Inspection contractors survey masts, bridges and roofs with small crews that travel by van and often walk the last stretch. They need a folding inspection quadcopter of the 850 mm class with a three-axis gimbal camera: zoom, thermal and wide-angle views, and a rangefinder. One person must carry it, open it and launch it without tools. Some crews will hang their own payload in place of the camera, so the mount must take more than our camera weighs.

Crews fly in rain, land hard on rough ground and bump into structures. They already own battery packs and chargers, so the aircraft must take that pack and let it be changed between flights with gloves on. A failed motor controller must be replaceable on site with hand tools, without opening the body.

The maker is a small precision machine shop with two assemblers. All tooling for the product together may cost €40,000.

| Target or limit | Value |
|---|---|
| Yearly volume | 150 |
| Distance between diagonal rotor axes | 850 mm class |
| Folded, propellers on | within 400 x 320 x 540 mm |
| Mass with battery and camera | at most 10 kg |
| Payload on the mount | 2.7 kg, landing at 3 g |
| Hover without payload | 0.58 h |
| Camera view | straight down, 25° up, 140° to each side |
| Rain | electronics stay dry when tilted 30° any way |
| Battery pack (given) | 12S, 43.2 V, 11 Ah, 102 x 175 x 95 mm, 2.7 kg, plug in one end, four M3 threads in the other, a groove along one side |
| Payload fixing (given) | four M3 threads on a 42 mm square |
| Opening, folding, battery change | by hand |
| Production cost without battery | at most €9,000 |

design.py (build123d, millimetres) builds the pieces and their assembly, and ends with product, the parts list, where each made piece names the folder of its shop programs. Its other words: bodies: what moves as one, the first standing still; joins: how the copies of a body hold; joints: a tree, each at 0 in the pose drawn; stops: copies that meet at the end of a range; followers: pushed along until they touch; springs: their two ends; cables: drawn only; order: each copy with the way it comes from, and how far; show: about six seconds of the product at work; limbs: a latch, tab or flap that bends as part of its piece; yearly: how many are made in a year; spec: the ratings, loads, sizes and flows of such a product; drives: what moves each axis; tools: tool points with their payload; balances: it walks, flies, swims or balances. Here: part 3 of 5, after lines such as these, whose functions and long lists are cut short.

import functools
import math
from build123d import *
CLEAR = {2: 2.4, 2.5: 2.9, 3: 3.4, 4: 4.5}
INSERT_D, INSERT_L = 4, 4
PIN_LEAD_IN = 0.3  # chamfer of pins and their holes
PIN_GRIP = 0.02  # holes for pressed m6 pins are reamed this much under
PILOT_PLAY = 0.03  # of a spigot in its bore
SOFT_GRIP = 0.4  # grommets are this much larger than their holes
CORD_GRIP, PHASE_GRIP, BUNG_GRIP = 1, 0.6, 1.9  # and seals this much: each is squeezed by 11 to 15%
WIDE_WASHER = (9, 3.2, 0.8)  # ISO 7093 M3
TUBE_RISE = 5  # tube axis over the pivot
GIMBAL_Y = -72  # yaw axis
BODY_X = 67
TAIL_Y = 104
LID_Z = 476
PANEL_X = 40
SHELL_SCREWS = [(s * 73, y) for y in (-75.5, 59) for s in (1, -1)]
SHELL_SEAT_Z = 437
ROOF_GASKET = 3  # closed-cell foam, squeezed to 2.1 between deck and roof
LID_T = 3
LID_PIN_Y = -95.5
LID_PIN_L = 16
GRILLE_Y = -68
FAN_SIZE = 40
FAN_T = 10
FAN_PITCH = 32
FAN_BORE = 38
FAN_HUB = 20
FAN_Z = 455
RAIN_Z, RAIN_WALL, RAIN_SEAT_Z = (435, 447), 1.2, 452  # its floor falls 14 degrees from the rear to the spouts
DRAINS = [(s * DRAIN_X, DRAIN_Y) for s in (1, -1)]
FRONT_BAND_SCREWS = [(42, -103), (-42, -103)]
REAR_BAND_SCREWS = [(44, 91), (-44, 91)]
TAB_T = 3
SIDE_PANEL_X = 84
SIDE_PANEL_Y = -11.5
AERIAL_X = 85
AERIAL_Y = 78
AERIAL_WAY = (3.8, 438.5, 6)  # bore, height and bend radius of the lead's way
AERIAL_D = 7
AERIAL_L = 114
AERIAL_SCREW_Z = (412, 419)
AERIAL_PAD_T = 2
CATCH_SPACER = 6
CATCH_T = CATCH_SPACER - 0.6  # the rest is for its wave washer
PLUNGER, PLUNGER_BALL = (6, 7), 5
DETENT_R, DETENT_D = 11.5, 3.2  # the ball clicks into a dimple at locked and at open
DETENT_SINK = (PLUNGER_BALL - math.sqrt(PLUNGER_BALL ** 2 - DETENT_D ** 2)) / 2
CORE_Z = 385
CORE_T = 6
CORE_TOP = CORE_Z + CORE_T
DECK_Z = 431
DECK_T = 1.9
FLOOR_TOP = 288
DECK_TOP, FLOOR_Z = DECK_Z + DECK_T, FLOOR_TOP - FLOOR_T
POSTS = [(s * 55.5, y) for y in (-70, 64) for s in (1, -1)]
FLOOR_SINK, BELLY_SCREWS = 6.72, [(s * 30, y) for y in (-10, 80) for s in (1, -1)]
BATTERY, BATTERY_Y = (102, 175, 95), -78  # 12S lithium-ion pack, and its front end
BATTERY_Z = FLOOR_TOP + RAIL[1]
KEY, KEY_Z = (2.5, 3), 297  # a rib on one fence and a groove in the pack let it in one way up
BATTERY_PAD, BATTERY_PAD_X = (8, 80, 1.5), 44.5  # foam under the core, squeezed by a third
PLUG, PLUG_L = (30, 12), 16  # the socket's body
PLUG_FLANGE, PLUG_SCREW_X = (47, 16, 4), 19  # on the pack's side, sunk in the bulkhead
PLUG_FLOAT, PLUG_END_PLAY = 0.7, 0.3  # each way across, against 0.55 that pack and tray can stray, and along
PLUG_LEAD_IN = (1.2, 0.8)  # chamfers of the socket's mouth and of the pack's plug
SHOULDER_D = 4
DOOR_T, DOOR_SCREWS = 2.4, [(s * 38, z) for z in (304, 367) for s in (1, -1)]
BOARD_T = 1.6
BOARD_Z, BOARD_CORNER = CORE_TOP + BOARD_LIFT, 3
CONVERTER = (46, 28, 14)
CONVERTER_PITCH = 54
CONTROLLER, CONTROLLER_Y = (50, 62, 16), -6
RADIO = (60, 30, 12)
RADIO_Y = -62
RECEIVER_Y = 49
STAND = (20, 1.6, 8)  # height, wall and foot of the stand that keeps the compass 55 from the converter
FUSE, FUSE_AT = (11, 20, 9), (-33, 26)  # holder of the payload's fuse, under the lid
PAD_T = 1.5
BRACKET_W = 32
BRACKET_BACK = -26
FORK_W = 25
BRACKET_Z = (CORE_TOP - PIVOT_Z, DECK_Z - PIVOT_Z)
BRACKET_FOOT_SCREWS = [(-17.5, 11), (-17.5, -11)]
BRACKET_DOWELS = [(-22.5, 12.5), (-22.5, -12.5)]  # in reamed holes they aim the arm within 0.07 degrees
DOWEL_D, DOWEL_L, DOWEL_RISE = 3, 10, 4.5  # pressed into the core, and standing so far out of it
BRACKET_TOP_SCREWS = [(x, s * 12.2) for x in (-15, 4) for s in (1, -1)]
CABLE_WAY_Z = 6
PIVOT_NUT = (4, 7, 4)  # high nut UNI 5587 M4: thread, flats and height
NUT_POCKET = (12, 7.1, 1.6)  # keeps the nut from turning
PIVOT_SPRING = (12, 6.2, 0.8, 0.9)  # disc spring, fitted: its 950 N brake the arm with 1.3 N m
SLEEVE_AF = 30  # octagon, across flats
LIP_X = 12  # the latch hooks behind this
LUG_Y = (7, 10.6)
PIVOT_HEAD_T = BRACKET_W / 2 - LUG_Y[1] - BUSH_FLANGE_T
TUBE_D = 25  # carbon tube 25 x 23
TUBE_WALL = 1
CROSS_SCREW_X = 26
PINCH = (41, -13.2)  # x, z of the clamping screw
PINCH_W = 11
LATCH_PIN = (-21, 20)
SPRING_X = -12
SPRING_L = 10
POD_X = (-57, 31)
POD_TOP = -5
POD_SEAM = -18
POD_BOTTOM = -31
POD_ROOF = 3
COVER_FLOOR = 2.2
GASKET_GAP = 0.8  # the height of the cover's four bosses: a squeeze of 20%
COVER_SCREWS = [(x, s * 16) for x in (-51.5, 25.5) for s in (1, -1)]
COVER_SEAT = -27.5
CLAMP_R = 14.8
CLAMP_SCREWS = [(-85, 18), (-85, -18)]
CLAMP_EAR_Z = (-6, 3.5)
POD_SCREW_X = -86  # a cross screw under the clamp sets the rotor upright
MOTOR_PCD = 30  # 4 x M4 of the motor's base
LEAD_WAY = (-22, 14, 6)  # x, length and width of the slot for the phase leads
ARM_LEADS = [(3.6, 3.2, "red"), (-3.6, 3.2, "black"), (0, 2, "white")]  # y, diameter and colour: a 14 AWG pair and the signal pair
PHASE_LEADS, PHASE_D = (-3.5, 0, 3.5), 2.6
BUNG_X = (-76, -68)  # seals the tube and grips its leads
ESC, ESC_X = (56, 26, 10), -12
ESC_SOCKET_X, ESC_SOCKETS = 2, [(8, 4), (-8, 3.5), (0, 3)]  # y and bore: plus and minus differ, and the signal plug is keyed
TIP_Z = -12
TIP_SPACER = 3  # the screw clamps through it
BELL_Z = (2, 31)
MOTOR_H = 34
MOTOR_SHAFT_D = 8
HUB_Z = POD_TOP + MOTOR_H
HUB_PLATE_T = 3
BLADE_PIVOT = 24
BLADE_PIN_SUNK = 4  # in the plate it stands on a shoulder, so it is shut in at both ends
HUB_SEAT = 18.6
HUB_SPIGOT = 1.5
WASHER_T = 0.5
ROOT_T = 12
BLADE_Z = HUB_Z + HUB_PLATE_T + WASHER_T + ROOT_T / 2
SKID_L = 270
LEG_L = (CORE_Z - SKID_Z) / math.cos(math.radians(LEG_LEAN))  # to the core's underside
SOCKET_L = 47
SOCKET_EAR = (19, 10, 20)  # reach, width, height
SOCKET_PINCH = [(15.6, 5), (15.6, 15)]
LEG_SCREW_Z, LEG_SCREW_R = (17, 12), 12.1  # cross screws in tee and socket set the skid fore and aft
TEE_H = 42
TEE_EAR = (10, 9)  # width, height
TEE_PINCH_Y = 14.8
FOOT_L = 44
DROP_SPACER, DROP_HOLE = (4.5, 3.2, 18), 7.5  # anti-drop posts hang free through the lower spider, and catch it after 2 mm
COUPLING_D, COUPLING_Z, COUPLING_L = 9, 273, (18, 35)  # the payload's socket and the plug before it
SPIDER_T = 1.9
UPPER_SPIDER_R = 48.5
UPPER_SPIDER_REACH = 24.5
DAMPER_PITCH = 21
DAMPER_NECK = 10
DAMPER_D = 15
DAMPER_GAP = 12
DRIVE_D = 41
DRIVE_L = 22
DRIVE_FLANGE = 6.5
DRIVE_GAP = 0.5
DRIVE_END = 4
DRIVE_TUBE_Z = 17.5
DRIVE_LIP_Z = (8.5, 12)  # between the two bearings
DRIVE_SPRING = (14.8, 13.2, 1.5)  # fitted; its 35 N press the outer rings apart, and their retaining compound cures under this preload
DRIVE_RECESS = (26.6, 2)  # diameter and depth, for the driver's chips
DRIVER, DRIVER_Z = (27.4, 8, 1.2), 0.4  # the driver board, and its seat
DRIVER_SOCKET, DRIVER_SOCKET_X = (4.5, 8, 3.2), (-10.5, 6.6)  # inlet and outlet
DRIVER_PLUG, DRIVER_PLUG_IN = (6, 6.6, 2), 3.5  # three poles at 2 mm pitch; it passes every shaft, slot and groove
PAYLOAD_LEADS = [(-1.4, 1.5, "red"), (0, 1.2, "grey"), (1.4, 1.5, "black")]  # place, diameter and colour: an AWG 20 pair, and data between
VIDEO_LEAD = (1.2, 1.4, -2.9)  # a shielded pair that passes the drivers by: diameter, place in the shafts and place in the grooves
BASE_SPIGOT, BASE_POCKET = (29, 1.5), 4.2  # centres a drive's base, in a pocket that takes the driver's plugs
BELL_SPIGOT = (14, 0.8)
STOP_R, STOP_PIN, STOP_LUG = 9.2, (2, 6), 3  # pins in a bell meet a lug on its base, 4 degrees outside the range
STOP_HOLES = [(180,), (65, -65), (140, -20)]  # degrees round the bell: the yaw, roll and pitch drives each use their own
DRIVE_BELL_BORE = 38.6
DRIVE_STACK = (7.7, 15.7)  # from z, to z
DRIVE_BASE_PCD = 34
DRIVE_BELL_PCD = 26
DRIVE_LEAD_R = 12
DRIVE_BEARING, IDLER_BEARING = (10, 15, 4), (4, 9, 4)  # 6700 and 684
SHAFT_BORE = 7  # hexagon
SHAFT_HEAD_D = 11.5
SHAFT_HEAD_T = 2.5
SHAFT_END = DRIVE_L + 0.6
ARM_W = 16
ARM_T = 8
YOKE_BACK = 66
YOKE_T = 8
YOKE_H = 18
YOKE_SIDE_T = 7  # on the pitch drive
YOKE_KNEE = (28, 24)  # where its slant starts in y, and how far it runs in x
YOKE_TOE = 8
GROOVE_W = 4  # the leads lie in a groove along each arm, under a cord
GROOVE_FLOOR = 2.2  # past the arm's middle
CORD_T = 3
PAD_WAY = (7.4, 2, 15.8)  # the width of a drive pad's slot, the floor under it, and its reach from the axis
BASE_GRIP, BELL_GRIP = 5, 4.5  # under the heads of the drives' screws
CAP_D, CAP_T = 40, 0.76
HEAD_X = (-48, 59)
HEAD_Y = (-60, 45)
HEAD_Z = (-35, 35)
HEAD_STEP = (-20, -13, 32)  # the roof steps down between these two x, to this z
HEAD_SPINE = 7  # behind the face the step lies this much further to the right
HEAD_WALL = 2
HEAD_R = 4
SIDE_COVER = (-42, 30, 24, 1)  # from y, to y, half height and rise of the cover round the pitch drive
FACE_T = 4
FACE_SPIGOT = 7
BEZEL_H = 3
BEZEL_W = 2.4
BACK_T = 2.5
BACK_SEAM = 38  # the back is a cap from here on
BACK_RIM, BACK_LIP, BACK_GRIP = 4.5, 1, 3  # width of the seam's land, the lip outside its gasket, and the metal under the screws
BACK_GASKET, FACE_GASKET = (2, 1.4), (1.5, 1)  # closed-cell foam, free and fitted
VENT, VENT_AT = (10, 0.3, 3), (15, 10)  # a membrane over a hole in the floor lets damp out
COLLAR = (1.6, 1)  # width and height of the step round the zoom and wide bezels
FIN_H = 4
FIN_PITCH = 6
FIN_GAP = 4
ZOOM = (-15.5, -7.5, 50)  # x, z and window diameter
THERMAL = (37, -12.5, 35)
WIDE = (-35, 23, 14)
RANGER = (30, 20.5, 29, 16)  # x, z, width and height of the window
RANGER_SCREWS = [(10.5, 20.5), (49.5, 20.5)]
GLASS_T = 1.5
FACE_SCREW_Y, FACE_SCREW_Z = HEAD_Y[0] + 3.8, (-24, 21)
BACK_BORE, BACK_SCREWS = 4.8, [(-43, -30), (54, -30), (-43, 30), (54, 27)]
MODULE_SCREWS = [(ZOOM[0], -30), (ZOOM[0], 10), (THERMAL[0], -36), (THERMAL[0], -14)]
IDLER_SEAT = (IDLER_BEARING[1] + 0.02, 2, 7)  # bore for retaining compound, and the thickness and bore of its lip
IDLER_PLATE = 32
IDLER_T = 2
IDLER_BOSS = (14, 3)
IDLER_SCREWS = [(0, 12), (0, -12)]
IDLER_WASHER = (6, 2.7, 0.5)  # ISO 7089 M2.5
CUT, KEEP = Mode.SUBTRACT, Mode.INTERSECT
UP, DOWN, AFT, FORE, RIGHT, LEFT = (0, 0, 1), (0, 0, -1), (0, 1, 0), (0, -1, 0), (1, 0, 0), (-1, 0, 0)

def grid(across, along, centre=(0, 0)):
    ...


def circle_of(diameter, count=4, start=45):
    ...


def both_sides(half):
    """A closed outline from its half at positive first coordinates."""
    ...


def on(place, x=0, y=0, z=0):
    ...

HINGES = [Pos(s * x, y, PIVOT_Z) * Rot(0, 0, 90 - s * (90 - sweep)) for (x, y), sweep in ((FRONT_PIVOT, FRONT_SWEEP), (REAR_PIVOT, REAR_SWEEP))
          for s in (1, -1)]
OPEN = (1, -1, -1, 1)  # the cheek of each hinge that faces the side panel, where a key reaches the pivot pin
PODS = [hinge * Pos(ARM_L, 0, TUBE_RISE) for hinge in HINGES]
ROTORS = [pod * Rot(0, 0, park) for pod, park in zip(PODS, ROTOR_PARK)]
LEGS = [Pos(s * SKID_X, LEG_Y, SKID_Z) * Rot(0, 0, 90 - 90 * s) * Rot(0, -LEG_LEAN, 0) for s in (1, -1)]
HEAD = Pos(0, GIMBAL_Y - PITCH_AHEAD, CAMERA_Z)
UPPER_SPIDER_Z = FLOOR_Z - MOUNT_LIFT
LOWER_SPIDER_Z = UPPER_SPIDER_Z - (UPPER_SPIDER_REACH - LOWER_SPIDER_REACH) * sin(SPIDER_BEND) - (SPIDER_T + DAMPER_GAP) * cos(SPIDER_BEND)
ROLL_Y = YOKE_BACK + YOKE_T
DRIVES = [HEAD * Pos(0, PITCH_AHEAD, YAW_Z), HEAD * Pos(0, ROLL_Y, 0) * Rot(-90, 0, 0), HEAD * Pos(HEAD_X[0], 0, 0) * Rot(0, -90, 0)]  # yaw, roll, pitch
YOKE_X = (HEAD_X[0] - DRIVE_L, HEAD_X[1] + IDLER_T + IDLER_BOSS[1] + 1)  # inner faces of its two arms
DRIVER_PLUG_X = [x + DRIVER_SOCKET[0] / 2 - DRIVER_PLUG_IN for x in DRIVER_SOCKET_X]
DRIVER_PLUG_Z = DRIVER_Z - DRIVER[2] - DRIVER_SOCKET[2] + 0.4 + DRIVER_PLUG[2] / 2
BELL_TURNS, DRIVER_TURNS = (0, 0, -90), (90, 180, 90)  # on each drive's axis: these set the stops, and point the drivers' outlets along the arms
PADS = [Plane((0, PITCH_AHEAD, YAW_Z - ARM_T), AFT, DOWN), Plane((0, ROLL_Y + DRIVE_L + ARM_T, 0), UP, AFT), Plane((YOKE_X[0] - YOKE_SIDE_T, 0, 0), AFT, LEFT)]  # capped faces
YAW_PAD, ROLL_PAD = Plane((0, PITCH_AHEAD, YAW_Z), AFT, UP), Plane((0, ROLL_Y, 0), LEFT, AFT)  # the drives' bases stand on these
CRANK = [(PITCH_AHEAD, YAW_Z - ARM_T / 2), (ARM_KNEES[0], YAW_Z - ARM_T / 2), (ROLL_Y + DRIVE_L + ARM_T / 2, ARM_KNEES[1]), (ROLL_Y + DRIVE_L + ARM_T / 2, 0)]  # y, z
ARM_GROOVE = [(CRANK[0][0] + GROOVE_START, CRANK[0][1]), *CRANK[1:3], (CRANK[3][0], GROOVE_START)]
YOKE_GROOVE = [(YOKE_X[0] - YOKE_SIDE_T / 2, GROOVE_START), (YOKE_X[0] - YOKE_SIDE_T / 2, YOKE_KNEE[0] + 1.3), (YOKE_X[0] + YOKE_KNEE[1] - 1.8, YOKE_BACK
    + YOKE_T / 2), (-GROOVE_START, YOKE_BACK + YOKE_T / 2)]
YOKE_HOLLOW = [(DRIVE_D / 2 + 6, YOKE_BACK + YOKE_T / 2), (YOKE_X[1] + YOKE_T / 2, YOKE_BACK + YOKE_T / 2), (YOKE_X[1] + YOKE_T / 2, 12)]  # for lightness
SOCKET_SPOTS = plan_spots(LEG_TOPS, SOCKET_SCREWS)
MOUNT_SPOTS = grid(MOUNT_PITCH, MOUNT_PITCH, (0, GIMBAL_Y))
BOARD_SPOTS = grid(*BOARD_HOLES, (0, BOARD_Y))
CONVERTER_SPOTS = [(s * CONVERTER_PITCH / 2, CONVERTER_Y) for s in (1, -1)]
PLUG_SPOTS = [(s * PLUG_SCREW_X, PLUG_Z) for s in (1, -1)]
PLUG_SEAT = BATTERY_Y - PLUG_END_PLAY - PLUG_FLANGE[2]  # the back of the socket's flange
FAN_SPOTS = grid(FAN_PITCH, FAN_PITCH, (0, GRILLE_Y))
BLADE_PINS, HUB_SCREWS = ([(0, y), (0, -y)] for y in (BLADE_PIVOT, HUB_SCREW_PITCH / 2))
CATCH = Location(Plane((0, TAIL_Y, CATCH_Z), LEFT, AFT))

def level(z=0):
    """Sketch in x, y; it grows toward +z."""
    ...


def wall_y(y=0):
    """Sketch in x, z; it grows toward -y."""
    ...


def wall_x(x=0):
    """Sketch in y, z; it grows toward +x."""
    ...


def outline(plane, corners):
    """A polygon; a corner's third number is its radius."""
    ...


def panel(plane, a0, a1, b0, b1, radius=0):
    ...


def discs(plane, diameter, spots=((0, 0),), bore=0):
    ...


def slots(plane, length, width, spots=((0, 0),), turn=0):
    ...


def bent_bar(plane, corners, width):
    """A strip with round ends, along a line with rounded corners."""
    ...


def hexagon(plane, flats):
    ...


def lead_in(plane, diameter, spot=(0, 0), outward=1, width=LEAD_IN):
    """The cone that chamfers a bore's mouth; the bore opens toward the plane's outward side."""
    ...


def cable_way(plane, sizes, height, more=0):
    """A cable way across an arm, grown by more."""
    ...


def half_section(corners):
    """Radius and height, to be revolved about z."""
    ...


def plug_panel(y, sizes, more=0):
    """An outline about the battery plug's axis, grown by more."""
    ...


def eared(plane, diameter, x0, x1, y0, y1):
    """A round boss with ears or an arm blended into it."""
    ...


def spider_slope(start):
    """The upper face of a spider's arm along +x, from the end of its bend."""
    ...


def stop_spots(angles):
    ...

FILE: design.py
def make_drive_bell():
    r, bore, mouth, floor = DRIVE_D / 2, DRIVE_BELL_BORE / 2, DRIVE_FLANGE + DRIVE_GAP, DRIVE_L - DRIVE_END
    spigot, top = BELL_SPIGOT[0] / 2, DRIVE_L + BELL_SPIGOT[1]
    with BuildPart() as bell:
        revolve(half_section([(bore + 0.3, mouth), (r, mouth), (r, DRIVE_L - 0.4), (r - 0.4, DRIVE_L), (spigot, DRIVE_L), (spigot, top - PIN_LEAD_IN),
                              (spigot - PIN_LEAD_IN, top), (0, top), (0, floor), (bore, floor), (bore, mouth + 0.3)]), Axis.Z)
        extrude(discs(level(floor), DRIVE_BEARING[0]), top - floor, mode=CUT)  # M10 x 0.75
        extrude(discs(level(floor), 2.5, circle_of(DRIVE_BELL_PCD)), DRIVE_END, mode=CUT)  # M2.5
        extrude(discs(level(floor), STOP_PIN[0] - PIN_GRIP, stop_spots(sum(STOP_HOLES, ()))), DRIVE_END, mode=CUT)
    return bell.part


def make_drive_shaft():
    """A hollow bolt that draws the inner rings against the bell; the leads run through it."""
    r, head, seat = DRIVE_BEARING[0] / 2, SHAFT_HEAD_D / 2, DRIVE_LIP_Z[0] - DRIVE_BEARING[2]
    with BuildPart() as shaft:
        revolve(half_section([(0, seat - SHAFT_HEAD_T), (head, seat - SHAFT_HEAD_T), (head, seat), (r, seat), (r, SHAFT_END - 0.5), (r - 0.5, SHAFT_END),
                              (0, SHAFT_END)]), Axis.Z)
        extrude(hexagon(level(), SHAFT_BORE), SHAFT_END, mode=CUT)
    return shaft.part


def slot_ends(face):
    """A lead slot lies flush with the groove's floor, so that a plug slides from one into the other; the face's x runs along the arm."""
    side = (GROOVE_FLOOR - PAD_WAY[0] / 2) * face.y_dir.dot(Vector(1, 0, 1))
    return (0, side), (PAD_WAY[2], side)


def lead_slot(face, depth):
    """From a drive's axis to the groove."""
    _, (reach, side) = slot_ends(face)
    with BuildPart() as way:
        extrude(slots(face, reach + PAD_WAY[0], PAD_WAY[0], [(reach / 2, side)]), -depth)
    return way.part


def pad_screws(face, thick, circle, grip):
    """The counterbored holes of a drive's four screws."""
    with BuildPart() as holes:
        extrude(discs(face, CLEAR[2.5], circle_of(circle)), -thick)
        extrude(discs(face, 5, circle_of(circle)), grip - thick)
    return holes.part


def base_pocket(face):
    """Takes a drive's spigot and its driver's plugs; the drive stands on the face."""
    with BuildPart() as pocket:
        extrude(discs(face, BASE_SPIGOT[0] + PILOT_PLAY), -BASE_POCKET)
        add(lead_in(face, BASE_SPIGOT[0] + PILOT_PLAY, width=PIN_LEAD_IN))
    return pocket.part

def make_yaw_arm():
    """Runs from under the yaw drive down behind the roll drive; the origin is where the roll and pitch axes cross."""
    with BuildPart() as arm:
        extrude(bent_bar(wall_x(0), CRANK, ARM_T), ARM_W / 2, both=True)
        for face in PADS[:2]:
            extrude(eared(face, DRIVE_D, 0, DRIVE_D / 2 + 5, -ARM_W / 2, ARM_W / 2), -ARM_T)
        extrude(bent_bar(wall_x(GROOVE_FLOOR), ARM_GROOVE, GROOVE_W), -DRIVE_D, mode=CUT)
        for face, circle, grip in zip(PADS, (DRIVE_BASE_PCD, DRIVE_BELL_PCD), (BASE_GRIP, BELL_GRIP)):
            add([lead_slot(face, ARM_T - PAD_WAY[1]), pad_screws(face, ARM_T, circle, grip)], mode=CUT)
        add(base_pocket(YAW_PAD), mode=CUT)
        extrude(discs(PADS[1], BELL_SPIGOT[0] + PILOT_PLAY), -ARM_T, mode=CUT)
    return arm.part


def make_yoke():
    (left, right), back, (knee, run), (seat, lip, lip_bore) = YOKE_X, YOKE_BACK, YOKE_KNEE, IDLER_SEAT
    bow = [(left, 0), (left, knee, 6), (left + run, back, 6), (right - 4, back, 5), (right, back - 4, 5), (right, -YOKE_TOE), (right + YOKE_T, -YOKE_TOE, 2),
           (right + YOKE_T, back, 3), (right, ROLL_Y, 3),
           (left + run - 3.6, ROLL_Y, 10), (left - YOKE_SIDE_T, knee + 2.6, 10), (left - YOKE_SIDE_T, 0)]
    with BuildPart() as yoke:
        extrude(outline(level(), bow), YOKE_H / 2, both=True)
        extrude(eared(PADS[2], DRIVE_D, 0, DRIVE_D / 2 + 3, -YOKE_H / 2, YOKE_H / 2), -YOKE_SIDE_T)
        extrude(eared(ROLL_PAD, DRIVE_D, -DRIVE_D / 2 - 5, DRIVE_D / 2 + 5, -YOKE_H / 2, YOKE_H / 2), -YOKE_T)
        for groove in (YOKE_GROOVE, YOKE_HOLLOW):
            extrude(bent_bar(level(GROOVE_FLOOR), groove, GROOVE_W), -DRIVE_D, mode=CUT)
        extrude(discs(PADS[2], BELL_SPIGOT[0] + PILOT_PLAY), -YOKE_SIDE_T, mode=CUT)
        add([lead_slot(PADS[2], YOKE_SIDE_T - PAD_WAY[1]), pad_screws(PADS[2], YOKE_SIDE_T, DRIVE_BELL_PCD, BELL_GRIP)], mode=CUT)
        add(base_pocket(ROLL_PAD), mode=CUT)
        add([lead_slot(ROLL_PAD, YOKE_T - PAD_WAY[1]), pad_screws(wall_y(back), YOKE_T, DRIVE_BASE_PCD, BASE_GRIP)], mode=CUT)
        extrude(discs(wall_x(right), lip_bore), YOKE_T, mode=CUT)
        extrude(discs(wall_x(right + lip), seat), YOKE_T, mode=CUT)
        add(lead_in(wall_x(right + YOKE_T), seat, width=PIN_LEAD_IN), mode=CUT)
    return yoke.part


def make_pad_cap():
    with BuildPart() as cap:
        extrude(discs(level(), CAP_D), CAP_T)
    return cap.part


def head_section(y, inset=0, shift=0):
    (x0, x1), (z0, z1), (high, low, step), r = HEAD_X, HEAD_Z, HEAD_STEP, HEAD_R - min(inset, 2)
    return outline(wall_y(y), [(x0 + inset, z0 + inset, r), (x1 - inset, z0 + inset, r), (x1 - inset, step - inset, r), (low + shift - inset / 4, step - inset, 4),
                               (high + shift - inset / 4, z1 - inset, 2), (x0 + inset, z1 - inset, r)])


def back_opening(y):
    """Inside the land of the rear seam; its corners are cut off for the screws."""
    x0, x1, z0, z1, cut = HEAD_X[0] + BACK_RIM, HEAD_X[1] - BACK_RIM, HEAD_Z[0] + BACK_RIM, HEAD_STEP[2] - BACK_RIM, 6.5
    corners = [(x0, z0 + cut), (x0 + cut, z0), (x1 - cut, z0), (x1, z0 + cut), (x1, z1 - cut), (x1 - cut, z1), (x0 + cut, z1), (x0, z1 - cut)]
    return outline(wall_y(y), [(*corner, 5) for corner in corners])


def make_camera_housing():
    # Face and back have gaskets; the pitch drive's base, the idler plate and the screws through the walls are bedded in sealant
    (x0, x1), y0, y1, floor, (high, low, _) = HEAD_X, HEAD_Y[0], BACK_SEAM, HEAD_Z[0], HEAD_STEP
    with BuildPart() as spine:
        extrude(head_section(y1, 0, HEAD_SPINE), y1 - y0)
        plan_view = [(high - 3, y0 + 6), (high, y0 + 6), (low + HEAD_SPINE + 2, y0 + 22), (low + HEAD_SPINE + 2, y1), (high - 3, y1)]
        extrude(outline(level(), plan_view), HEAD_Z[1], mode=KEEP)
    with BuildPart() as housing:
        extrude(head_section(y1), y1 - y0)
        add(spine.part)
        extrude(head_section(y1 - BACK_RIM, HEAD_WALL), y1 - y0, mode=CUT)
        extrude(back_opening(y1), BACK_RIM, mode=CUT)
        extrude(discs(wall_y(y1), 6.8, BACK_SCREWS), 12)
        extrude(head_section(y1, BACK_LIP, HEAD_SPINE), BACK_GASKET[1], mode=CUT)  # the gasket's bed
        extrude(discs(wall_x(x0 + 1), DRIVE_D), BASE_GRIP - 1)
        front, back, half, rise = SIDE_COVER
        cover = [(half - 9, front, 2), (half, front + 9, 2), (half, back, 3)]
        extrude(outline(wall_x(x0), [(y, z, r) for z, y, r in both_sides(cover)]), -rise)
        extrude(discs(wall_x(x0), DRIVE_D + 1), -rise, mode=CUT)
        extrude(discs(wall_x(x1 - 1), 7, IDLER_SCREWS), -5)
        extrude(discs(level(floor + 1), 9, MODULE_SCREWS), 2)
        extrude(discs(wall_y(y1), 1.7, BACK_SCREWS), 10.8, mode=CUT)
        extrude(discs(wall_x(x0), CLEAR[2.5], circle_of(DRIVE_BASE_PCD)), BASE_GRIP, mode=CUT)
        extrude(discs(wall_x(x0), BASE_SPIGOT[0] + 0.2), BASE_GRIP, mode=CUT)
        extrude(panel(wall_x(x0 + HEAD_WALL), 0, DRIVE_D / 2 + 1, -PAD_WAY[0] / 2, PAD_WAY[0] / 2), BASE_GRIP, mode=CUT)  # the processor's leads
        extrude(discs(level(floor), VENT[2], [VENT_AT]), HEAD_WALL, mode=CUT)
        extrude(discs(wall_x(x1), 4.5, circle_of(DRIVE_BASE_PCD)), -3, mode=CUT)  # a driver reaches the pitch drive's screws
        extrude(discs(wall_x(x1), 1.7, IDLER_SCREWS), -6, mode=CUT)
        extrude(discs(wall_x(x1), 10), -3, mode=CUT)
        extrude(discs(level(floor), CLEAR[2.5], MODULE_SCREWS), 4, mode=CUT)
        slack = (CLEAR[2] - 2) / 2  # the screws bear on the front of their holes, and so keep the gasket squeezed
        extrude(discs(wall_x(0), CLEAR[2], [(FACE_SCREW_Y + slack, z) for z in FACE_SCREW_Z]), x1, both=True, mode=CUT)
    return housing.part


def ranger_panel(y, margin=0):
    x, z, width, height = RANGER
    return panel(wall_y(y), x - width / 2 - margin, x + width / 2 + margin, z - height / 2 - margin, z + height / 2 + margin, 1.7 + max(margin, 0))


def bezels(y, windows, width):
    """Rims round these windows; the wide one is blended into its neighbour."""
    with BuildSketch(wall_y(y)) as rims:
        for x, z, d in windows:
            with Locations((x, z)):
                Circle(d / 2 + width)
        fillet([v for v in rims.vertices() if abs(math.hypot(v.X - WIDE[0], v.Y - WIDE[1]) - WIDE[2] / 2 - width) < 0.01], 1.7)
    return rims.sketch


def make_camera_face():
    y0, front = HEAD_Y[0], HEAD_Y[0] - FACE_T
    with BuildPart() as face:
        extrude(head_section(front), FACE_GASKET[1] - FACE_T)
        extrude(head_section(front, HEAD_WALL + 0.2), -FACE_T - 1.5)  # spigot
        for x0, x1 in ((HEAD_X[0] + HEAD_WALL + 0.2, HEAD_X[0] + HEAD_WALL + 4.2), (HEAD_X[1] - HEAD_WALL - 4.2, HEAD_X[1] - HEAD_WALL - 0.2)):
            for z in FACE_SCREW_Z:
                extrude(panel(wall_y(y0), x0, x1, z - 3, z + 3), -FACE_SPIGOT)
        extrude(bezels(front, (ZOOM, THERMAL, WIDE), BEZEL_W), BEZEL_H)
        extrude(bezels(front, (ZOOM, WIDE), BEZEL_W + COLLAR[0]), COLLAR[1])
        extrude(outline(wall_y(front), [(RANGER[0] + a, RANGER[1] + b, 2) for a, b in both_sides([(17, -9.7), (24, -3), (24, 3), (17, 9.7)])]), BEZEL_H - 1)
        for x, z, d in (ZOOM, THERMAL, WIDE):
            extrude(discs(wall_y(front + 1), d + 0.2, [(x, z)]), 10, mode=CUT)  # the window's seat
            extrude(discs(wall_y(front), d - 3, [(x, z)]), -20, mode=CUT)
        extrude(ranger_panel(front + 1, 0.1), 10, mode=CUT)
        extrude(ranger_panel(front, -1.5), -20, mode=CUT)
        extrude(discs(wall_y(y0 + 2), CLEAR[2.5], RANGER_SCREWS), 20, mode=CUT)
        extrude(discs(wall_x(0), 2, [(FACE_SCREW_Y, z) for z in FACE_SCREW_Z]), HEAD_X[1], both=True, mode=CUT)  # M2
    return face.part


def make_camera_back():
    """The processor's heat sink."""
    y1, count = HEAD_Y[1], 8
    with BuildPart() as back:
        extrude(head_section(BACK_SEAM, 0, HEAD_SPINE), BACK_SEAM - y1 - BACK_T)
        extrude(back_opening(BACK_SEAM), BACK_SEAM - y1, mode=CUT)
        for k in range(count):
            z = (k - (count - 1) / 2) * FIN_PITCH - 1.5
            extrude(panel(wall_y(y1 + BACK_T), *HEAD_X, z - (FIN_PITCH - FIN_GAP) / 2, z + (FIN_PITCH - FIN_GAP) / 2), -FIN_H)
        extrude(discs(wall_y(BACK_SEAM), CLEAR[2], BACK_SCREWS), -BACK_GRIP, mode=CUT)
        extrude(discs(wall_y(y1 + BACK_T), BACK_BORE, BACK_SCREWS), y1 + BACK_T - BACK_SEAM - BACK_GRIP, mode=CUT)
    return back.part


def make_back_gasket():
    """y from the floor of its bed."""
    with BuildPart() as gasket:
        extrude(head_section(0, BACK_LIP + 0.2, HEAD_SPINE), -BACK_GASKET[0])
        extrude(back_opening(0), -BACK_GASKET[0], mode=CUT)
        extrude(discs(wall_y(0), CLEAR[2], BACK_SCREWS), -BACK_GASKET[0], mode=CUT)
    return gasket.part


def make_face_gasket():
    """y from the face's rim; it hugs the spigot."""
    with BuildPart() as gasket:
        extrude(head_section(0), -FACE_GASKET[0])
        extrude(head_section(0, HEAD_WALL + 0.2), -FACE_GASKET[0], mode=CUT)
    return gasket.part


def make_idler_plate():
    """z outward from the housing's wall. It floats on its screws until the pin has lined it up with the yoke's bearing."""
    with BuildPart() as plate:
        extrude(panel(level(), -IDLER_PLATE / 2, IDLER_PLATE / 2, -IDLER_PLATE / 2, IDLER_PLATE / 2, 3), IDLER_T)
        extrude(discs(level(IDLER_T), IDLER_BOSS[0]), IDLER_BOSS[1])
        extrude(discs(level(), 3), 10, mode=CUT)  # M3
        extrude(discs(level(), CLEAR[3], IDLER_SCREWS), IDLER_T, mode=CUT)
    return plate.part


# ---- Bought parts
@functools.cache
def ring(outside, bore, length):
    with BuildPart() as part:
        extrude(discs(level(), outside, bore=bore), length)
    return part.part


@functools.cache
def screw(standard, size, length):
    """The origin is under the head (on top of a countersunk one); the shank points to -z."""
    r, head, high, key = size / 2, *{"ISO4762": {2: (1.9, 2, 1.5), 2.5: (2.25, 2.5, 2), 3: (2.75, 3, 2.5), 4: (3.5, 4, 3)}, "ISO7380": {2.5: (2.35, 1.4, 1.5),
        3: (2.85, 1.65, 2), 4: (3.8, 2.2, 2.5)},
                                     "ISO10642": {3: (3.36, 0, 2)}, "TAPPING": {2.2: (2.1, 1.8, 1.5), 2.9: (2.75, 2.4, 2)}}[standard][size]
    tip = [(0, -length), (0.2, -length), (r, 0.8 * size - length)] if standard == "TAPPING" else [(0, -length), (r - 0.12 * size, -length),
        (r, 0.12 * size - length)]
    crown = {"ISO4762": [(r, 0), (head, 0), (head, 0.9 * high), (head - 0.1 * high, high)], "ISO10642": [(r, r - head), (head, 0)]}.get(standard,
        [(r, 0), (head, 0), (head, 0.2 * high), (0.85 * head, 0.6 * high), (0.5 * head, high)])
    with BuildPart() as part:
        revolve(half_section([*tip, *crown, (0, high)]), Axis.Z)
        extrude(hexagon(level(high), key), -0.55 * (high or 2.4), mode=CUT)
    return part.part


@functools.cache
def dowel(size, length):
    with BuildPart() as pin:
        extrude(discs(level(), size), length)
        chamfer(pin.edges().filter_by(GeomType.CIRCLE), size / 10)
    return pin.part


@functools.cache
def flanged(flange, thick, outside, length, bore=0):
    """A flange on z = 0, and a shank below it."""
    with BuildPart() as part:
        extrude(discs(level(), flange), thick)
        extrude(discs(level(), outside), -length)
        if bore:
            extrude(discs(level(thick), bore), -thick - length, mode=CUT)
    return part.part


@functools.cache
def standoff(length, stud=0):
    with BuildPart() as part:
        extrude(hexagon(level(), 5.5), length)
        extrude(discs(level(length), 3), -length + (1 if stud else 0), mode=CUT)
        if stud:
            extrude(discs(level(), 3), -stud)
    return part.part


def make_insert():
    with BuildPart() as insert:
        extrude(discs(level(), INSERT_D, bore=3), -INSERT_L)
    return insert.part


def oval_grommet(sizes, length):
    """Lines a cable way along -x; its flange stands on x = 0."""
    with BuildPart() as bush:
        extrude(cable_way(wall_x(0), sizes, 0, SOFT_GRIP), -length)
        extrude(cable_way(wall_x(0), sizes, 0, 2), 0.6)
        extrude(cable_way(wall_x(0.6), sizes, 0, -1.2), -length - 0.6, mode=CUT)
    return bush.part


def make_pivot_nut():
    thread, flats, height = PIVOT_NUT
    with BuildPart() as nut:
        extrude(hexagon(level(), flats), height)
        extrude(discs(level(), thread), height, mode=CUT)
    return nut.part


def make_pivot_spring():
    outside, bore, thick, height = PIVOT_SPRING
    with BuildPart() as disc:
        revolve(half_section([(outside / 2, 0), (outside / 2, thick), (bore / 2, height), (bore / 2, height - thick)]), Axis.Z)
    return disc.part


def shoulder_screw(sizes):
    """z from the seat of its shoulder."""
    r, (length, head, high, thread, relief) = (SHOULDER_D - 0.02) / 2, sizes
    with BuildPart() as pin:
        revolve(half_section([(0, -thread), (1.2, -thread), (1.5, 0.3 - thread), (1.5, -relief), (1.1, -relief), (1.1, 0), (r, 0), (r, length), (head / 2, length),
                              (head / 2, length + high - 0.3), (head / 2 - 0.3, length + high), (0, length + high)]), Axis.Z)
        extrude(hexagon(level(length + high), 2), -1.5, mode=CUT)
    return pin.part


def make_encoder_board():
    """The leads come through its middle to one socket, and go on from the other, along x."""
    (outside, bore, thick), (length, width, height), (_, wide, high) = DRIVER, DRIVER_SOCKET, DRIVER_PLUG
    wide -= 2 * PIN_GRIP  # the sockets grip their plugs
    with BuildPart() as board:
        extrude(discs(level(DRIVER_Z), outside, bore=bore), -thick)
        for x in DRIVER_SOCKET_X:
            extrude(panel(level(DRIVER_Z - thick), x - length / 2, x + length / 2, -width / 2, width / 2), -height)
            extrude(panel(wall_x(x + length / 2), -wide / 2, wide / 2, DRIVER_PLUG_Z - high / 2, DRIVER_PLUG_Z + high / 2), -DRIVER_PLUG_IN, mode=CUT)
    return board.part


def make_driver_plug():
    """x from its nose."""
    length, wide, high = DRIVER_PLUG
    with BuildPart() as plug:
        extrude(panel(wall_x(0), -wide / 2, wide / 2, -high / 2, high / 2), length)
        chamfer(plug.edges().group_by(Axis.X)[0], PIN_LEAD_IN)
    return plug.part


def make_yaw_seal():
    """Closes the yaw shaft round its four leads; z from the lower spider's upper face."""
    with BuildPart() as seal:
        add(flanged(BELL_SPIGOT[0] + 4, 2.5, BELL_SPIGOT[0] + 0.1 + SOFT_GRIP, SPIDER_T - BELL_SPIGOT[1] - 0.1))
        chamfer(seal.edges().group_by(Axis.Z)[-1], 1.5)
        for place, diameter, _ in PAYLOAD_LEADS:
            extrude(discs(level(), diameter, [(place, 0)]), 3, both=True, mode=CUT)
        extrude(discs(level(), VIDEO_LEAD[0], [(0, VIDEO_LEAD[1])]), 3, both=True, mode=CUT)
    return seal.part


def make_plunger_body():
    with BuildPart() as body:
        extrude(discs(level(), PLUNGER[0]), PLUNGER[1])
        extrude(discs(level(), PLUNGER_BALL + 0.1), PLUNGER[1] - 1, mode=CUT)
    return body.part


def make_plunger_ball():
    with BuildPart() as ball:
        Sphere(PLUNGER_BALL / 2)
    return ball.part


def make_phase_seal():
    with BuildPart() as seal:
        extrude(slots(level(), LEAD_WAY[1] + PHASE_GRIP, LEAD_WAY[2] + PHASE_GRIP, turn=90), 2 * POD_ROOF)  # half in the pod's roof, half in the motor's base
        extrude(discs(level(), PHASE_D, [(0, y) for y in PHASE_LEADS]), 2 * POD_ROOF, mode=CUT)
    return seal.part


def make_tube_bung():
    with BuildPart() as bung:
        extrude(discs(wall_x(BUNG_X[0]), TUBE_D - 2 * TUBE_WALL + BUNG_GRIP), BUNG_X[1] - BUNG_X[0])
        for y, diameter, _ in ARM_LEADS:
            extrude(discs(wall_x(BUNG_X[0]), diameter, [(y, 0)]), BUNG_X[1] - BUNG_X[0], mode=CUT)
    return bung.part


def cord(mouth, groove):
    with BuildPart() as strip:
        extrude(bent_bar(mouth, groove, GROOVE_W + CORD_GRIP), CORD_T)
    return strip.part


def make_payload_coupling():
    """z from the panel's face: the socket lies behind it, the plug and its boot before it."""
    (socket, plug), r = COUPLING_L, COUPLING_D / 2
    with BuildPart() as coupling:
        revolve(half_section([(0, -socket), (r - 0.5, -socket), (r, 0.5 - socket), (r, 0), (r + 1, 0), (r + 1, 1.5), (r + 0.2, 1.5), (r + 0.2, plug - 10),
                              (r - 0.8, plug - 10), (r - 1.8, plug), (0, plug)]), Axis.Z)
    return coupling.part


def bearing_ring(sizes, outer):
    bore, outside, width = sizes
    parting = bore + (outside - bore) * 0.325
    return ring(outside, parting + 0.075 * (outside - bore), width) if outer else ring(parting, bore, width)


def motor_base(bell):
    with BuildPart() as base:
        extrude(discs(level(), bell - 14), 5.5)
        extrude(discs(level(), 11.9), -1.5)
        extrude(discs(level(), 20), 25)
        extrude(discs(level(-1.5), MOTOR_SHAFT_D + 1), 30, mode=CUT)
        extrude(discs(level(3), 16), 30, mode=CUT)
        extrude(discs(level(), 4, circle_of(MOTOR_PCD)), 5.5, mode=CUT)
        extrude(slots(level(), *LEAD_WAY[1:], [(LEAD_WAY[0], 0)], 90), 5.5, mode=CUT)
    return base.part


def stator(outside, bore, z0, z1, teeth):
    """Laminations with a coil on each tooth."""
    span = (outside - bore) / 2
    with BuildPart() as stack:
        with BuildSketch(level(z0)):
            Circle(outside / 2 - 0.62 * span)
            with PolarLocations(outside / 2 - 0.35 * span - 0.2, teeth):
                Rectangle(0.7 * span - 0.4, 0.8 * math.pi * (outside - 1.24 * span) / teeth)
            Circle(bore / 2, mode=CUT)
        extrude(amount=z1 - z0)
    return stack.part


def motor_bell(bell, shield):
    r, (z0, z1) = bell / 2, BELL_Z
    grooves = [p for z in (z0 + 2, z0 + 4, z0 + 6, z1 - 6, z1 - 4) for p in ((r, z - 0.4), (r - 0.4, z), (r, z + 0.4))]
    with BuildPart() as can:
        revolve(half_section([(r - 1.3, z0), (r, z0), *grooves, (r, z1 - 1.5), (r - 1.5, z1), (15, z1 + 1), (13.5, MOTOR_H), (4, MOTOR_H),
                              (4, MOTOR_H + HUB_SPIGOT), (0, MOTOR_H + HUB_SPIGOT), (0, 0), (4, 0), (4, 26),
                              (13, 26), (14, z1 - 0.5), (r - 1.3, z1 - 2.5)]), Axis.Z)
        with BuildSketch(level(9)), PolarLocations(r - 2, 28):  # magnets
            Rectangle(1.6, 0.16 * r)
        extrude(amount=13)
        with BuildSketch(level(z1 - 4)), PolarLocations(r - 10.5, 6, 30):  # cooling windows
            SlotOverall(0.5 * r, 8, rotation=90)
        extrude(amount=8, mode=CUT)
        if shield:  # rain shield over half of the windows; the bell is balanced with it
            with BuildSketch(level(z1 - 0.5)):
                Circle(r + 1.5)
                Circle(14, mode=CUT)
                Polygon((0, 0), (10, -50), (50, -50), (50, 50), (10, 50), align=None, mode=KEEP)
            extrude(amount=2.2)
        extrude(discs(level(MOTOR_H), 3, HUB_SCREWS), -7, mode=CUT)
    return can.part


def slab(width, length, thick):
    with BuildPart() as part:
        extrude(panel(level(), -width / 2, width / 2, -length / 2, length / 2), thick)
    return part.part


def module(sizes, sockets=()):
    """A boxed unit on z = 0, with plug sockets on its top."""
    width, length, height = sizes
    with BuildPart() as case:
        extrude(panel(level(), -width / 2, width / 2, -length / 2, length / 2, 2), height)
        chamfer(case.edges().group_by(Axis.Z)[-1], 0.8)
        for x, y in sockets:
            extrude(panel(level(height), x - 3.5, x + 3.5, y - 2, y + 2), -3, mode=CUT)
    return case.part


def make_speed_controller():
    with BuildPart() as case:
        add(module(ESC))
        extrude(slots(level(ESC[2]), 13, 5, [(LEAD_WAY[0] - ESC_X, 0)], 90), -4, mode=CUT)  # keyed socket of the motor's plug
        for y, bore in ESC_SOCKETS:  # for the arm harness, whose angled plugs are 5.5 thick at most
            extrude(discs(level(ESC[2]), bore, [(ESC_SOCKET_X - ESC_X, y)]), -7, mode=CUT)
    return case.part


def make_radio():
    """Its sockets are in its sides."""
    width, length, _ = RADIO
    with BuildPart() as case:
        add(module(RADIO))
        for x, s in ((10, 1), (-22, 1), (-22, -1)):
            extrude(panel(wall_y(s * length / 2), x - 3.5, x + 3.5, 4, 8), s * 3, mode=CUT)
        for s in (1, -1):
            extrude(discs(wall_x(s * width / 2), 4, [(0, 5)]), -s * 3, mode=CUT)
    return case.part


def make_converter():
    with BuildPart() as case:
        add(module(CONVERTER, [(12, -8), (-12, -8)]))
        extrude(slots(level(), CONVERTER_PITCH + 8, 9), 2)
        extrude(discs(level(), CLEAR[3], [(x, 0) for x, _ in CONVERTER_SPOTS]), 2, mode=CUT)
    return case.part


def make_fuse_holder():
    """The fuse stands in its top, and both tails leave its front."""
    with BuildPart() as holder:
        add(module(FUSE))
        extrude(panel(level(FUSE[2]), -1.9, 1.9, -5.5, 5.5, 0.5), 6)
    return holder.part


def make_battery():
    width, length, height = BATTERY
    with BuildPart() as pack:
        extrude(panel(wall_y(BATTERY_Y), -width / 2, width / 2, BATTERY_Z, BATTERY_Z + height, 4), -length)
        extrude(plug_panel(BATTERY_Y, PLUG, -2), 9)  # its plug
        chamfer(pack.edges().group_by(Axis.Y)[0], PLUG_LEAD_IN[1])
        extrude(discs(wall_y(BATTERY_Y + length), 3, DOOR_SCREWS), 7, mode=CUT)
        extrude(panel(wall_y(BATTERY_Y), width / 2 - KEY[0] - 0.5, width / 2, KEY_Z - KEY[1] / 2 - 0.8, KEY_Z + KEY[1] / 2 + 0.8), -length, mode=CUT)
    return pack.part


def make_battery_socket():
    """It floats on two shoulder screws, and the pack's plug centres it."""
    (width, height, thick), mouth = PLUG_FLANGE, BATTERY_Y - PLUG_END_PLAY
    with BuildPart() as socket:
        extrude(plug_panel(mouth, PLUG), PLUG_L)
        extrude(plug_panel(mouth, (width, height)), thick)
        extrude(plug_panel(mouth, PLUG, -1.9), 9.5, mode=CUT)
        chamfer(socket.faces().sort_by(Axis.Y)[-1].inner_wires()[0].edges(), PLUG_LEAD_IN[0])
        extrude(discs(wall_y(mouth), 3, PLUG_SPOTS), thick, mode=CUT)  # M3, in brass
    return socket.part


def make_fan_frame():
    with BuildPart() as frame:
        extrude(panel(level(), -FAN_SIZE / 2, FAN_SIZE / 2, -FAN_SIZE / 2, FAN_SIZE / 2, 3), FAN_T)
        extrude(discs(level(), FAN_BORE), FAN_T, mode=CUT)
        extrude(discs(level(), FAN_HUB), 1.8)
        for turn in (0, 90):
            extrude(slots(level(), FAN_BORE + 1.5, 3, turn=turn), 1.8)
        extrude(discs(level(), 3.2, grid(FAN_PITCH, FAN_PITCH)), FAN_T, mode=CUT)
    return frame.part


def make_fan_rotor():
    with BuildPart() as rotor:
        extrude(discs(level(2), FAN_HUB), FAN_T - 2.5)
        for k in range(7):
            extrude(Rot(0, 0, 360 * k / 7) * outline(wall_x(FAN_HUB / 2 - 2), [(-3.5, 2.6), (-2.3, 2.6), (3.5, 9), (2.3, 9)]), (FAN_BORE - FAN_HUB) / 2 + 1)
    return rotor.part


def make_arming_switch():
    with BuildPart() as switch:
        revolve(half_section([(0, -18), (6, -18), (6, 0), (7, 0), (7, 1.5), (4.5, 1.5), (4.5, 3), (0, 3)]), Axis.Z)
    return switch.part


def make_aerial():
    with BuildPart() as whip:
        revolve(half_section([(0, 0), (AERIAL_D / 2, 0), (AERIAL_D / 2, -30), (2.2, -AERIAL_L, 1.5), (0, -AERIAL_L)]), Axis.Z)
    return whip.part


def make_damper():
    """z from the upper face of the upper spider."""
    r, neck, top, low = DAMPER_D / 2, DAMPER_NECK / 2, -SPIDER_T, -SPIDER_T - DAMPER_GAP
    with BuildPart() as ball:
        revolve(half_section([(0, 0.9), (1, 0.9), (1.6, 1.5), (r - 0.5, 1.5, 1), (r - 0.5, 0), (neck, 0), (neck, top), (r - 1.2, top), (r + 1.5, (top + low) / 2, 7), (r - 1.2, low),
                              (neck, low), (neck, low + top),
                              (r - 0.5, low + top), (r - 0.5, low + top - 1.5, 1), (1.6, low + top - 1.5), (1, low + top - 0.9), (0, low + top - 0.9)]), Axis.Z)
    return ball.part


def camera_module(window, width, z0, z1, length, screws=()):
    """A lens barrel behind its window."""
    (x, z, d), y = window, HEAD_Y[0] + 1.5
    with BuildPart() as block:
        extrude(discs(wall_y(y - 3), d - 3.2, [(x, z)]), -12)
        extrude(discs(wall_y(y - 3), d - 7, [(x, z)]), -1.5, mode=CUT)
        extrude(panel(wall_y(y + 7), x - width / 2, x + width / 2, z0, z1, 1.5), -length)
        if screws:
            extrude(discs(level(z0), 2.5, screws), 5, mode=CUT)
    return block.part


def make_rangefinder():
    y = HEAD_Y[0] + 1.5
    with BuildPart() as block:
        extrude(ranger_panel(y), -42)
        extrude(slots(wall_y(y), RANGER_SCREWS[1][0] - RANGER_SCREWS[0][0] + 5, 6, [RANGER[:2]]), -4)
        extrude(discs(wall_y(y), 9, [(RANGER[0] + s * 7, RANGER[1]) for s in (1, -1)]), -1, mode=CUT)
        extrude(discs(wall_y(y), 2.5, RANGER_SCREWS), -4, mode=CUT)
    return block.part


def make_ranger_window():
    with BuildPart() as glass:
        extrude(ranger_panel(HEAD_Y[0] - FACE_T + 1), GLASS_T)
    return glass.part


# ---- Where every copy stands
def seat(place, point, way):
    """A part whose +z points along way, at a point of place."""
    return place * Location(Plane(point, z_dir=way))


def each(places, points, way):
    return [seat(place, point, way) for place in places for point in points]


def at_z(spots, z):
    return [(*spot, z) for spot in spots]


def aim(place, way):
    return [round(v, 6) for v in on(place, *way) - place.position]


HERE = [Location()]
SPIDERS = [Pos(0, GIMBAL_Y, z) * Rot(0, 0, 45) for z in (UPPER_SPIDER_Z, LOWER_SPIDER_Z)]
MOTORS = [pod * Pos(0, 0, POD_TOP) for pod in PODS]
BELLS = [rotor * Pos(0, 0, POD_TOP) for rotor in ROTORS]
HUBS = [rotor * Pos(0, 0, HUB_Z) for rotor in ROTORS]
BLADES = [rotor * Pos(0, s * BLADE_PIVOT, BLADE_Z) * Rot(0, 0, 180) for rotor in ROTORS for s in (1, -1)]
AERIAL_MOUNTS = [Pos(s * BODY_X, AERIAL_Y, 0) * Rot(0, 0, 90 - 90 * s) for s in (1, -1)]
IDLER = HEAD * Location(Plane((HEAD_X[1], 0, 0), AFT, RIGHT))
FAN = Pos(0, GRILLE_Y, FAN_Z + FAN_T) * Rot(180, 0, 0)
BEARING_Z = (DRIVE_LIP_Z[1] + DRIVE_SPRING[2], DRIVE_LIP_Z[0] - DRIVE_BEARING[2])
DRIVE_BELLS, DRIVERS = ([drive * Rot(0, 0, turn) for drive, turn in zip(DRIVES, turns)] for turns in (BELL_TURNS, DRIVER_TURNS))
PIVOTS = [hinge * Location(Plane((0, 0, 0), UP, (0, s, 0))) for hinge, s in zip(HINGES, OPEN)]  # z toward the open cheek
DROP_Z = UPPER_SPIDER_Z - SPIDER_T - DROP_SPACER[2]
SKID_ENDS = [leg * Location(Plane((0, s * SKID_L / 2, 0), z_dir=(0, s, 0))) for leg in LEGS for s in (-1, 1)]
AVIONICS = [Pos(0, y, DECK_TOP + lift + PAD_T) for y, lift in ((CONTROLLER_Y, 0), (RADIO_Y, 0), (RECEIVER_Y, STAND[0]))]
LID_SEAT, ESC_Z = LID_Z - LID_T, POD_BOTTOM + COVER_FLOOR + 0.5
WINDOWS = [seat(HEAD, (x, HEAD_Y[0] - FACE_T + 1, z), FORE) for x, z, _ in (ZOOM, THERMAL, WIDE)]

SEATS = {
    "Side panel": [Pos(s * SIDE_PANEL_X, SIDE_PANEL_Y, (CORE_TOP + DECK_Z) / 2) * Rot(0, 0, 90 - 90 * s) for s in (1, -1)],
    "Post": [Pos(x, y, FLOOR_TOP) for x, y in POSTS],
    "Upper post screw": each(HERE, at_z(POSTS, CORE_TOP), UP),
    "Lower post screw": each(HERE, at_z(POSTS, FLOOR_Z), DOWN),
    "Battery pad": [Pos(s * BATTERY_PAD_X, 0, CORE_Z - BATTERY_PAD[2]) for s in (1, -1)],
    "Band screw": each(HERE, at_z(FRONT_BAND_SCREWS + REAR_BAND_SCREWS, CORE_TOP + TAB_T), UP),
    "Insert": each(HERE, at_z(SHELL_SCREWS, DECK_Z) + at_z(BELLY_SCREWS, FLOOR_Z), UP) + [CATCH],
    "Shell screw": each(HERE, at_z(SHELL_SCREWS, SHELL_SEAT_Z), UP),
    "Roof gasket": [Pos(0, 0, DECK_TOP), Pos(0, 0, DECK_TOP + ROOF_GASKET) * Rot(0, 180, 0)],
    "Floor screw": each(HERE, at_z(BELLY_SCREWS + MOUNT_SPOTS, FLOOR_TOP), UP),
    "Lid pin": [seat(Location(), (s * (PANEL_X - LID_PIN_L / 2), LID_PIN_Y, LID_SEAT), (s, 0, 0)) for s in (1, -1)],
    "Fan screw": each(HERE, at_z(FAN_SPOTS, RAIN_SEAT_Z), DOWN),
    "Drain pipe": [Pos(x, 0, 0) for x, _ in DRAINS],
    "Aerial mount": AERIAL_MOUNTS,
    "Aerial": [mount * Pos(AERIAL_X - BODY_X, 0, AERIAL_WAY[1] - AERIAL_WAY[2]) for mount in AERIAL_MOUNTS],
    "Aerial screw": each(AERIAL_MOUNTS, [(AERIAL_PAD_T, 0, z) for z in AERIAL_SCREW_Z], RIGHT),
    "Door screw": each(HERE, [(x, TAIL_Y - 2, z) for x, z in DOOR_SCREWS], AFT),
    "Catch spacer": [CATCH],
    "Plunger body": [CATCH * Pos(0, DETENT_R, 0.6)],
    "Plunger ball": [CATCH * Pos(0, DETENT_R, PLUNGER_BALL / 2 - DETENT_SINK)],
    "Catch spring": [CATCH * Pos(0, 0, CATCH_T + 0.05)],
    "Catch washer": [CATCH * Pos(0, 0, CATCH_SPACER)],
    "Catch screw": [CATCH * Pos(0, 0, CATCH_SPACER + WIDE_WASHER[2])],
    "Plug screw": each(HERE, [(x, PLUG_SEAT, z) for x, z in PLUG_SPOTS], FORE),
    "Board standoff": [Pos(x, y, CORE_TOP) for x, y in BOARD_SPOTS],
    "Board screw": each(HERE, at_z(BOARD_SPOTS, BOARD_Z + BOARD_T) + at_z(CONVERTER_SPOTS, CORE_TOP + 2), UP),
    "Foam pad": [place * Pos(s * 13, 0, -PAD_T) for place in AVIONICS for s in (1, -1)],
    "Leg socket": [leg * Pos(0, 0, LEG_L - SOCKET_L) for leg in LEGS],
    "Socket screw": each(HERE, at_z(SOCKET_SPOTS, CORE_TOP), UP),
    "Leg": LEGS,
    "Leg screw": [seat(leg, point, way) for leg in LEGS for point, way in (((LEG_SCREW_R, 0, LEG_SCREW_Z[0]), RIGHT),
                                                                           ((0, -LEG_SCREW_R, LEG_L - SOCKET_L + LEG_SCREW_Z[1]), FORE))],
    "Leg pinch screw": [seat(leg, point, way) for leg in LEGS for point, way in [((x, -SOCKET_EAR[1] / 2, LEG_L - SOCKET_L + z), FORE)
        for x, z in SOCKET_PINCH] + [((TEE_EAR[0] / 2, s * TEE_PINCH_Y, TEE_H - TEE_EAR[1] / 2), RIGHT) for s in (1, -1)]],
    "Tee": LEGS,
    "Skid": each(LEGS, [(0, -SKID_L / 2, 0)], AFT),
    "Foot": [end * Pos(0, 0, 1 - FOOT_L) for end in SKID_ENDS],
    "Skid plug": SKID_ENDS,
    "Hinge bracket": [hinge for hinge, s in zip(HINGES, OPEN) if s > 0],
    "Mirrored bracket": [hinge for hinge, s in zip(HINGES, OPEN) if s < 0],
    "Bracket dowel": each(HINGES, at_z(BRACKET_DOWELS, BRACKET_Z[0] + DOWEL_RISE - DOWEL_L), UP),
    "Bracket screw": each(HINGES, at_z(BRACKET_FOOT_SCREWS, BRACKET_Z[0] - CORE_T), DOWN),
    "Deck screw": each(HINGES, at_z(BRACKET_TOP_SCREWS, BRACKET_Z[1] + DECK_T), UP),
    "Cable bush": [hinge * Pos(BRACKET_BACK, 0, CABLE_WAY_Z) * Rot(0, 0, 180) for hinge in HINGES],
    "Latch": HINGES,
    "Latch pin": each(HINGES, [(LATCH_PIN[0], -15, LATCH_PIN[1])], AFT),
    "Latch spring": each(HINGES, [(SPRING_X, 0, BRACKET_Z[1] - SPRING_L)], UP),
    "Pivot pin": [pivot * Pos(0, 0, BRACKET_W / 2 - PIVOT_HEAD_T) for pivot in PIVOTS],
    "Pivot spring": [pivot * Pos(0, 0, -FORK_W / 2) for pivot in PIVOTS],
    "Lead spool": [pivot * Pos(0, 0, 0.01 - LUG_Y[0]) for pivot in PIVOTS],
    "Pivot nut": [pivot * Pos(0, 0, NUT_POCKET[2] - BRACKET_W / 2 - PIVOT_NUT[2]) for pivot in PIVOTS],
    "Root sleeve": HINGES,
    "Pivot bush": [seat(hinge, (0, s * LUG_Y[1], 0), (0, s, 0)) for hinge in HINGES for s in (1, -1)],
    "Sleeve screw": each(HINGES, [(PINCH[0], -PINCH_W / 2, PINCH[1])], FORE),
    "Cross screw": [seat(hinge, (CROSS_SCREW_X, s * SLEEVE_AF / 2, TUBE_RISE), (0, s, 0)) for hinge in HINGES for s in (1, -1)],
    "Arm tube": [hinge * Pos(0, 0, TUBE_RISE) for hinge in HINGES],
    "Sleeve grommet": [hinge * Pos(LIP_X, 0, TUBE_RISE) for hinge in HINGES],
    "Tube bung": PODS,
    "Pod": PODS,
    "Phase seal": [pod * Pos(LEAD_WAY[0], 0, POD_TOP - POD_ROOF) for pod in PODS],
    "Pod cover": PODS,
    "Pod gasket": [pod * Pos(0, 0, POD_SEAM - GASKET_GAP) for pod in PODS],
    "Cover screw": each(PODS, at_z(COVER_SCREWS, COVER_SEAT), DOWN),
    "Clamp screw": each(PODS, at_z(CLAMP_SCREWS, CLAMP_EAR_Z[1]), UP),
    "Pod screw": each(PODS, [(POD_SCREW_X, 0, -CLAMP_R)], DOWN),
    "Speed controller": [pod * Pos(ESC_X, 0, ESC_Z) for pod in PODS],
    "Thermal pad": [pod * Pos(ESC_X, 0, ESC_Z - 0.5) for pod in PODS],
    "Front tip guard": [pod * Pos(POD_X[1], 0, TIP_Z) for pod in PODS[:2]],
    "Rear tip guard": [pod * Pos(POD_X[1], 0, TIP_Z) for pod in PODS[2:]],
    "Tip spacer": each(PODS, [(POD_X[1], 0, TIP_Z)], RIGHT),
    "Tip washer": each(PODS, [(POD_X[1] + TIP_SPACER, 0, TIP_Z)], RIGHT),
    "Tip screw": each(PODS, [(POD_X[1] + TIP_SPACER + WIDE_WASHER[2], 0, TIP_Z)], RIGHT),
    "Motor screw": each(MOTORS, at_z(circle_of(MOTOR_PCD), -POD_ROOF), DOWN),
    **{f"{end} motor {part}": places[k:k + 2] for end, k in (("Front", 0), ("Rear", 2)) for part, places in (("base", MOTORS), ("windings", MOTORS),
        ("bell", BELLS))},
    "Front motor bearing": each(MOTORS[:2], [(0, 0, 3), (0, 0, 20)], UP),
    "Rear motor bearing": each(MOTORS[2:], [(0, 0, 3), (0, 0, 20)], UP),
    "Hub plate": HUBS,
    "Front hub": HUBS[:2],
    "Rear hub": HUBS[2:],
    "Hub screw": each(HUBS, at_z(HUB_SCREWS, HUB_SEAT), UP),
    "Blade pin": each(HUBS, at_z(BLADE_PINS, HUB_PLATE_T - BLADE_PIN_SUNK), UP),
    "Blade bush": BLADES,
    "Blade washer": [blade_place * Pos(0, 0, -ROOT_T / 2 - WASHER_T) for blade_place in BLADES],
    "Wave washer": [blade_place * Pos(0, 0, ROOT_T / 2 + 0.05) for blade_place in BLADES],
    "Front blade CW": BLADES[0:2],
    "Front blade CCW": BLADES[2:4],
    "Rear blade CCW": BLADES[4:6],
    "Rear blade CW": BLADES[6:8],
    "Mount standoff": [Pos(x, y, UPPER_SPIDER_Z) for x, y in MOUNT_SPOTS],
    "Drop spacer": each(HERE, at_z(MOUNT_SPOTS, DROP_Z), UP),
    "Drop washer": each(HERE, at_z(MOUNT_SPOTS, DROP_Z), DOWN),
    "Mount screw": each(HERE, at_z(MOUNT_SPOTS, DROP_Z - WIDE_WASHER[2]), DOWN),
    "Damper": [SPIDERS[0] * Rot(0, 0, 90 * k) * Location(spider_slope(UPPER_SPIDER_R)) * Pos(UPPER_SPIDER_REACH, s * DAMPER_PITCH / 2, 0) for k in range(4)
               for s in (1, -1)],
    **{name: DRIVES for name in ("Drive base", "Drive shaft", "Drive stator")},
    "Drive bell": DRIVE_BELLS,
    "Stop pin": [seat(bell, spot, UP) for bell, angles in zip(DRIVE_BELLS, STOP_HOLES) for spot in at_z(stop_spots(angles), DRIVE_L - STOP_PIN[1])],
    "Drive magnets": [drive * Pos(0, 0, DRIVE_STACK[0]) for drive in DRIVES],
    "Drive bearing outer": each(DRIVES, at_z([(0, 0)], BEARING_Z[0]) + at_z([(0, 0)], BEARING_Z[1]), UP),
    "Drive bearing inner": each(DRIVES, at_z([(0, 0)], BEARING_Z[0]) + at_z([(0, 0)], BEARING_Z[1]), UP),
    "Drive spacer": each(DRIVES, [(0, 0, DRIVE_LIP_Z[0])], UP),
    "Drive spring": each(DRIVES, [(0, 0, DRIVE_LIP_Z[1])], UP),
    "Drive shim": each(DRIVES, [(0, 0, DRIVE_TUBE_Z)], UP),
    "Encoder ring": each(DRIVES, [(0, 0, BEARING_Z[1] - SHAFT_HEAD_T)], UP),
    "Encoder board": DRIVERS,
    "Driver plug": [driver * Pos(x, 0, DRIVER_PLUG_Z) for driver in DRIVERS for x in DRIVER_PLUG_X],
    "Shaft liner": each(DRIVES, [(0, 0, BEARING_Z[1] - SHAFT_HEAD_T)], UP),
    "Lead sleeve": [drive * Pos(DRIVE_LEAD_R, 0, DRIVE_RECESS[1]) for drive in DRIVES],
    "Pad cap": [HEAD * Location(face) for face in PADS],
    "Pad grommet": each(DRIVES[1:], [(0, 0, DRIVE_L + BELL_SPIGOT[1] + 0.1)], UP),
    "Base screw": each(DRIVES, at_z(circle_of(DRIVE_BASE_PCD), -BASE_GRIP), DOWN),
    "Spider screw": each(DRIVES[:1], at_z(circle_of(DRIVE_BELL_PCD), DRIVE_L + SPIDER_T), UP),
    "Bell screw": each(DRIVES[1:], at_z(circle_of(DRIVE_BELL_PCD), DRIVE_L + BELL_GRIP), UP),
    "Idler pin": [IDLER * Pos(0, 0, IDLER_T + IDLER_BOSS[1])],
    "Idler bearing outer": each([HEAD], [(YOKE_X[1] + IDLER_SEAT[1], 0, 0)], RIGHT),
    "Idler bearing inner": each([HEAD], [(YOKE_X[1] + IDLER_SEAT[1], 0, 0)], RIGHT),
    "Idler washer": each([IDLER], at_z(IDLER_SCREWS, IDLER_T), UP),
    "Idler screw": each([IDLER], at_z(IDLER_SCREWS, IDLER_T + IDLER_WASHER[2]), UP),
    "Face screw": [seat(HEAD, (x, FACE_SCREW_Y, z), way) for x, way in zip(HEAD_X, (LEFT, RIGHT)) for z in FACE_SCREW_Z],
    "Back screw": each([HEAD], [(x, BACK_SEAM + BACK_GRIP, z) for x, z in BACK_SCREWS], AFT),
    "Back gasket": [HEAD * Pos(0, BACK_SEAM - BACK_GASKET[1], 0)],
    "Face gasket": [HEAD * Pos(0, HEAD_Y[0] - FACE_GASKET[1], 0)],
    "Vent patch": [HEAD * Pos(*VENT_AT, HEAD_Z[0] + HEAD_WALL)],
    "Module screw": each([HEAD], at_z(MODULE_SCREWS, HEAD_Z[0]), DOWN),
    "Ranger screw": each([HEAD], [(x, HEAD_Y[0] - FACE_T - BEZEL_H + 1, z) for x, z in RANGER_SCREWS], FORE),
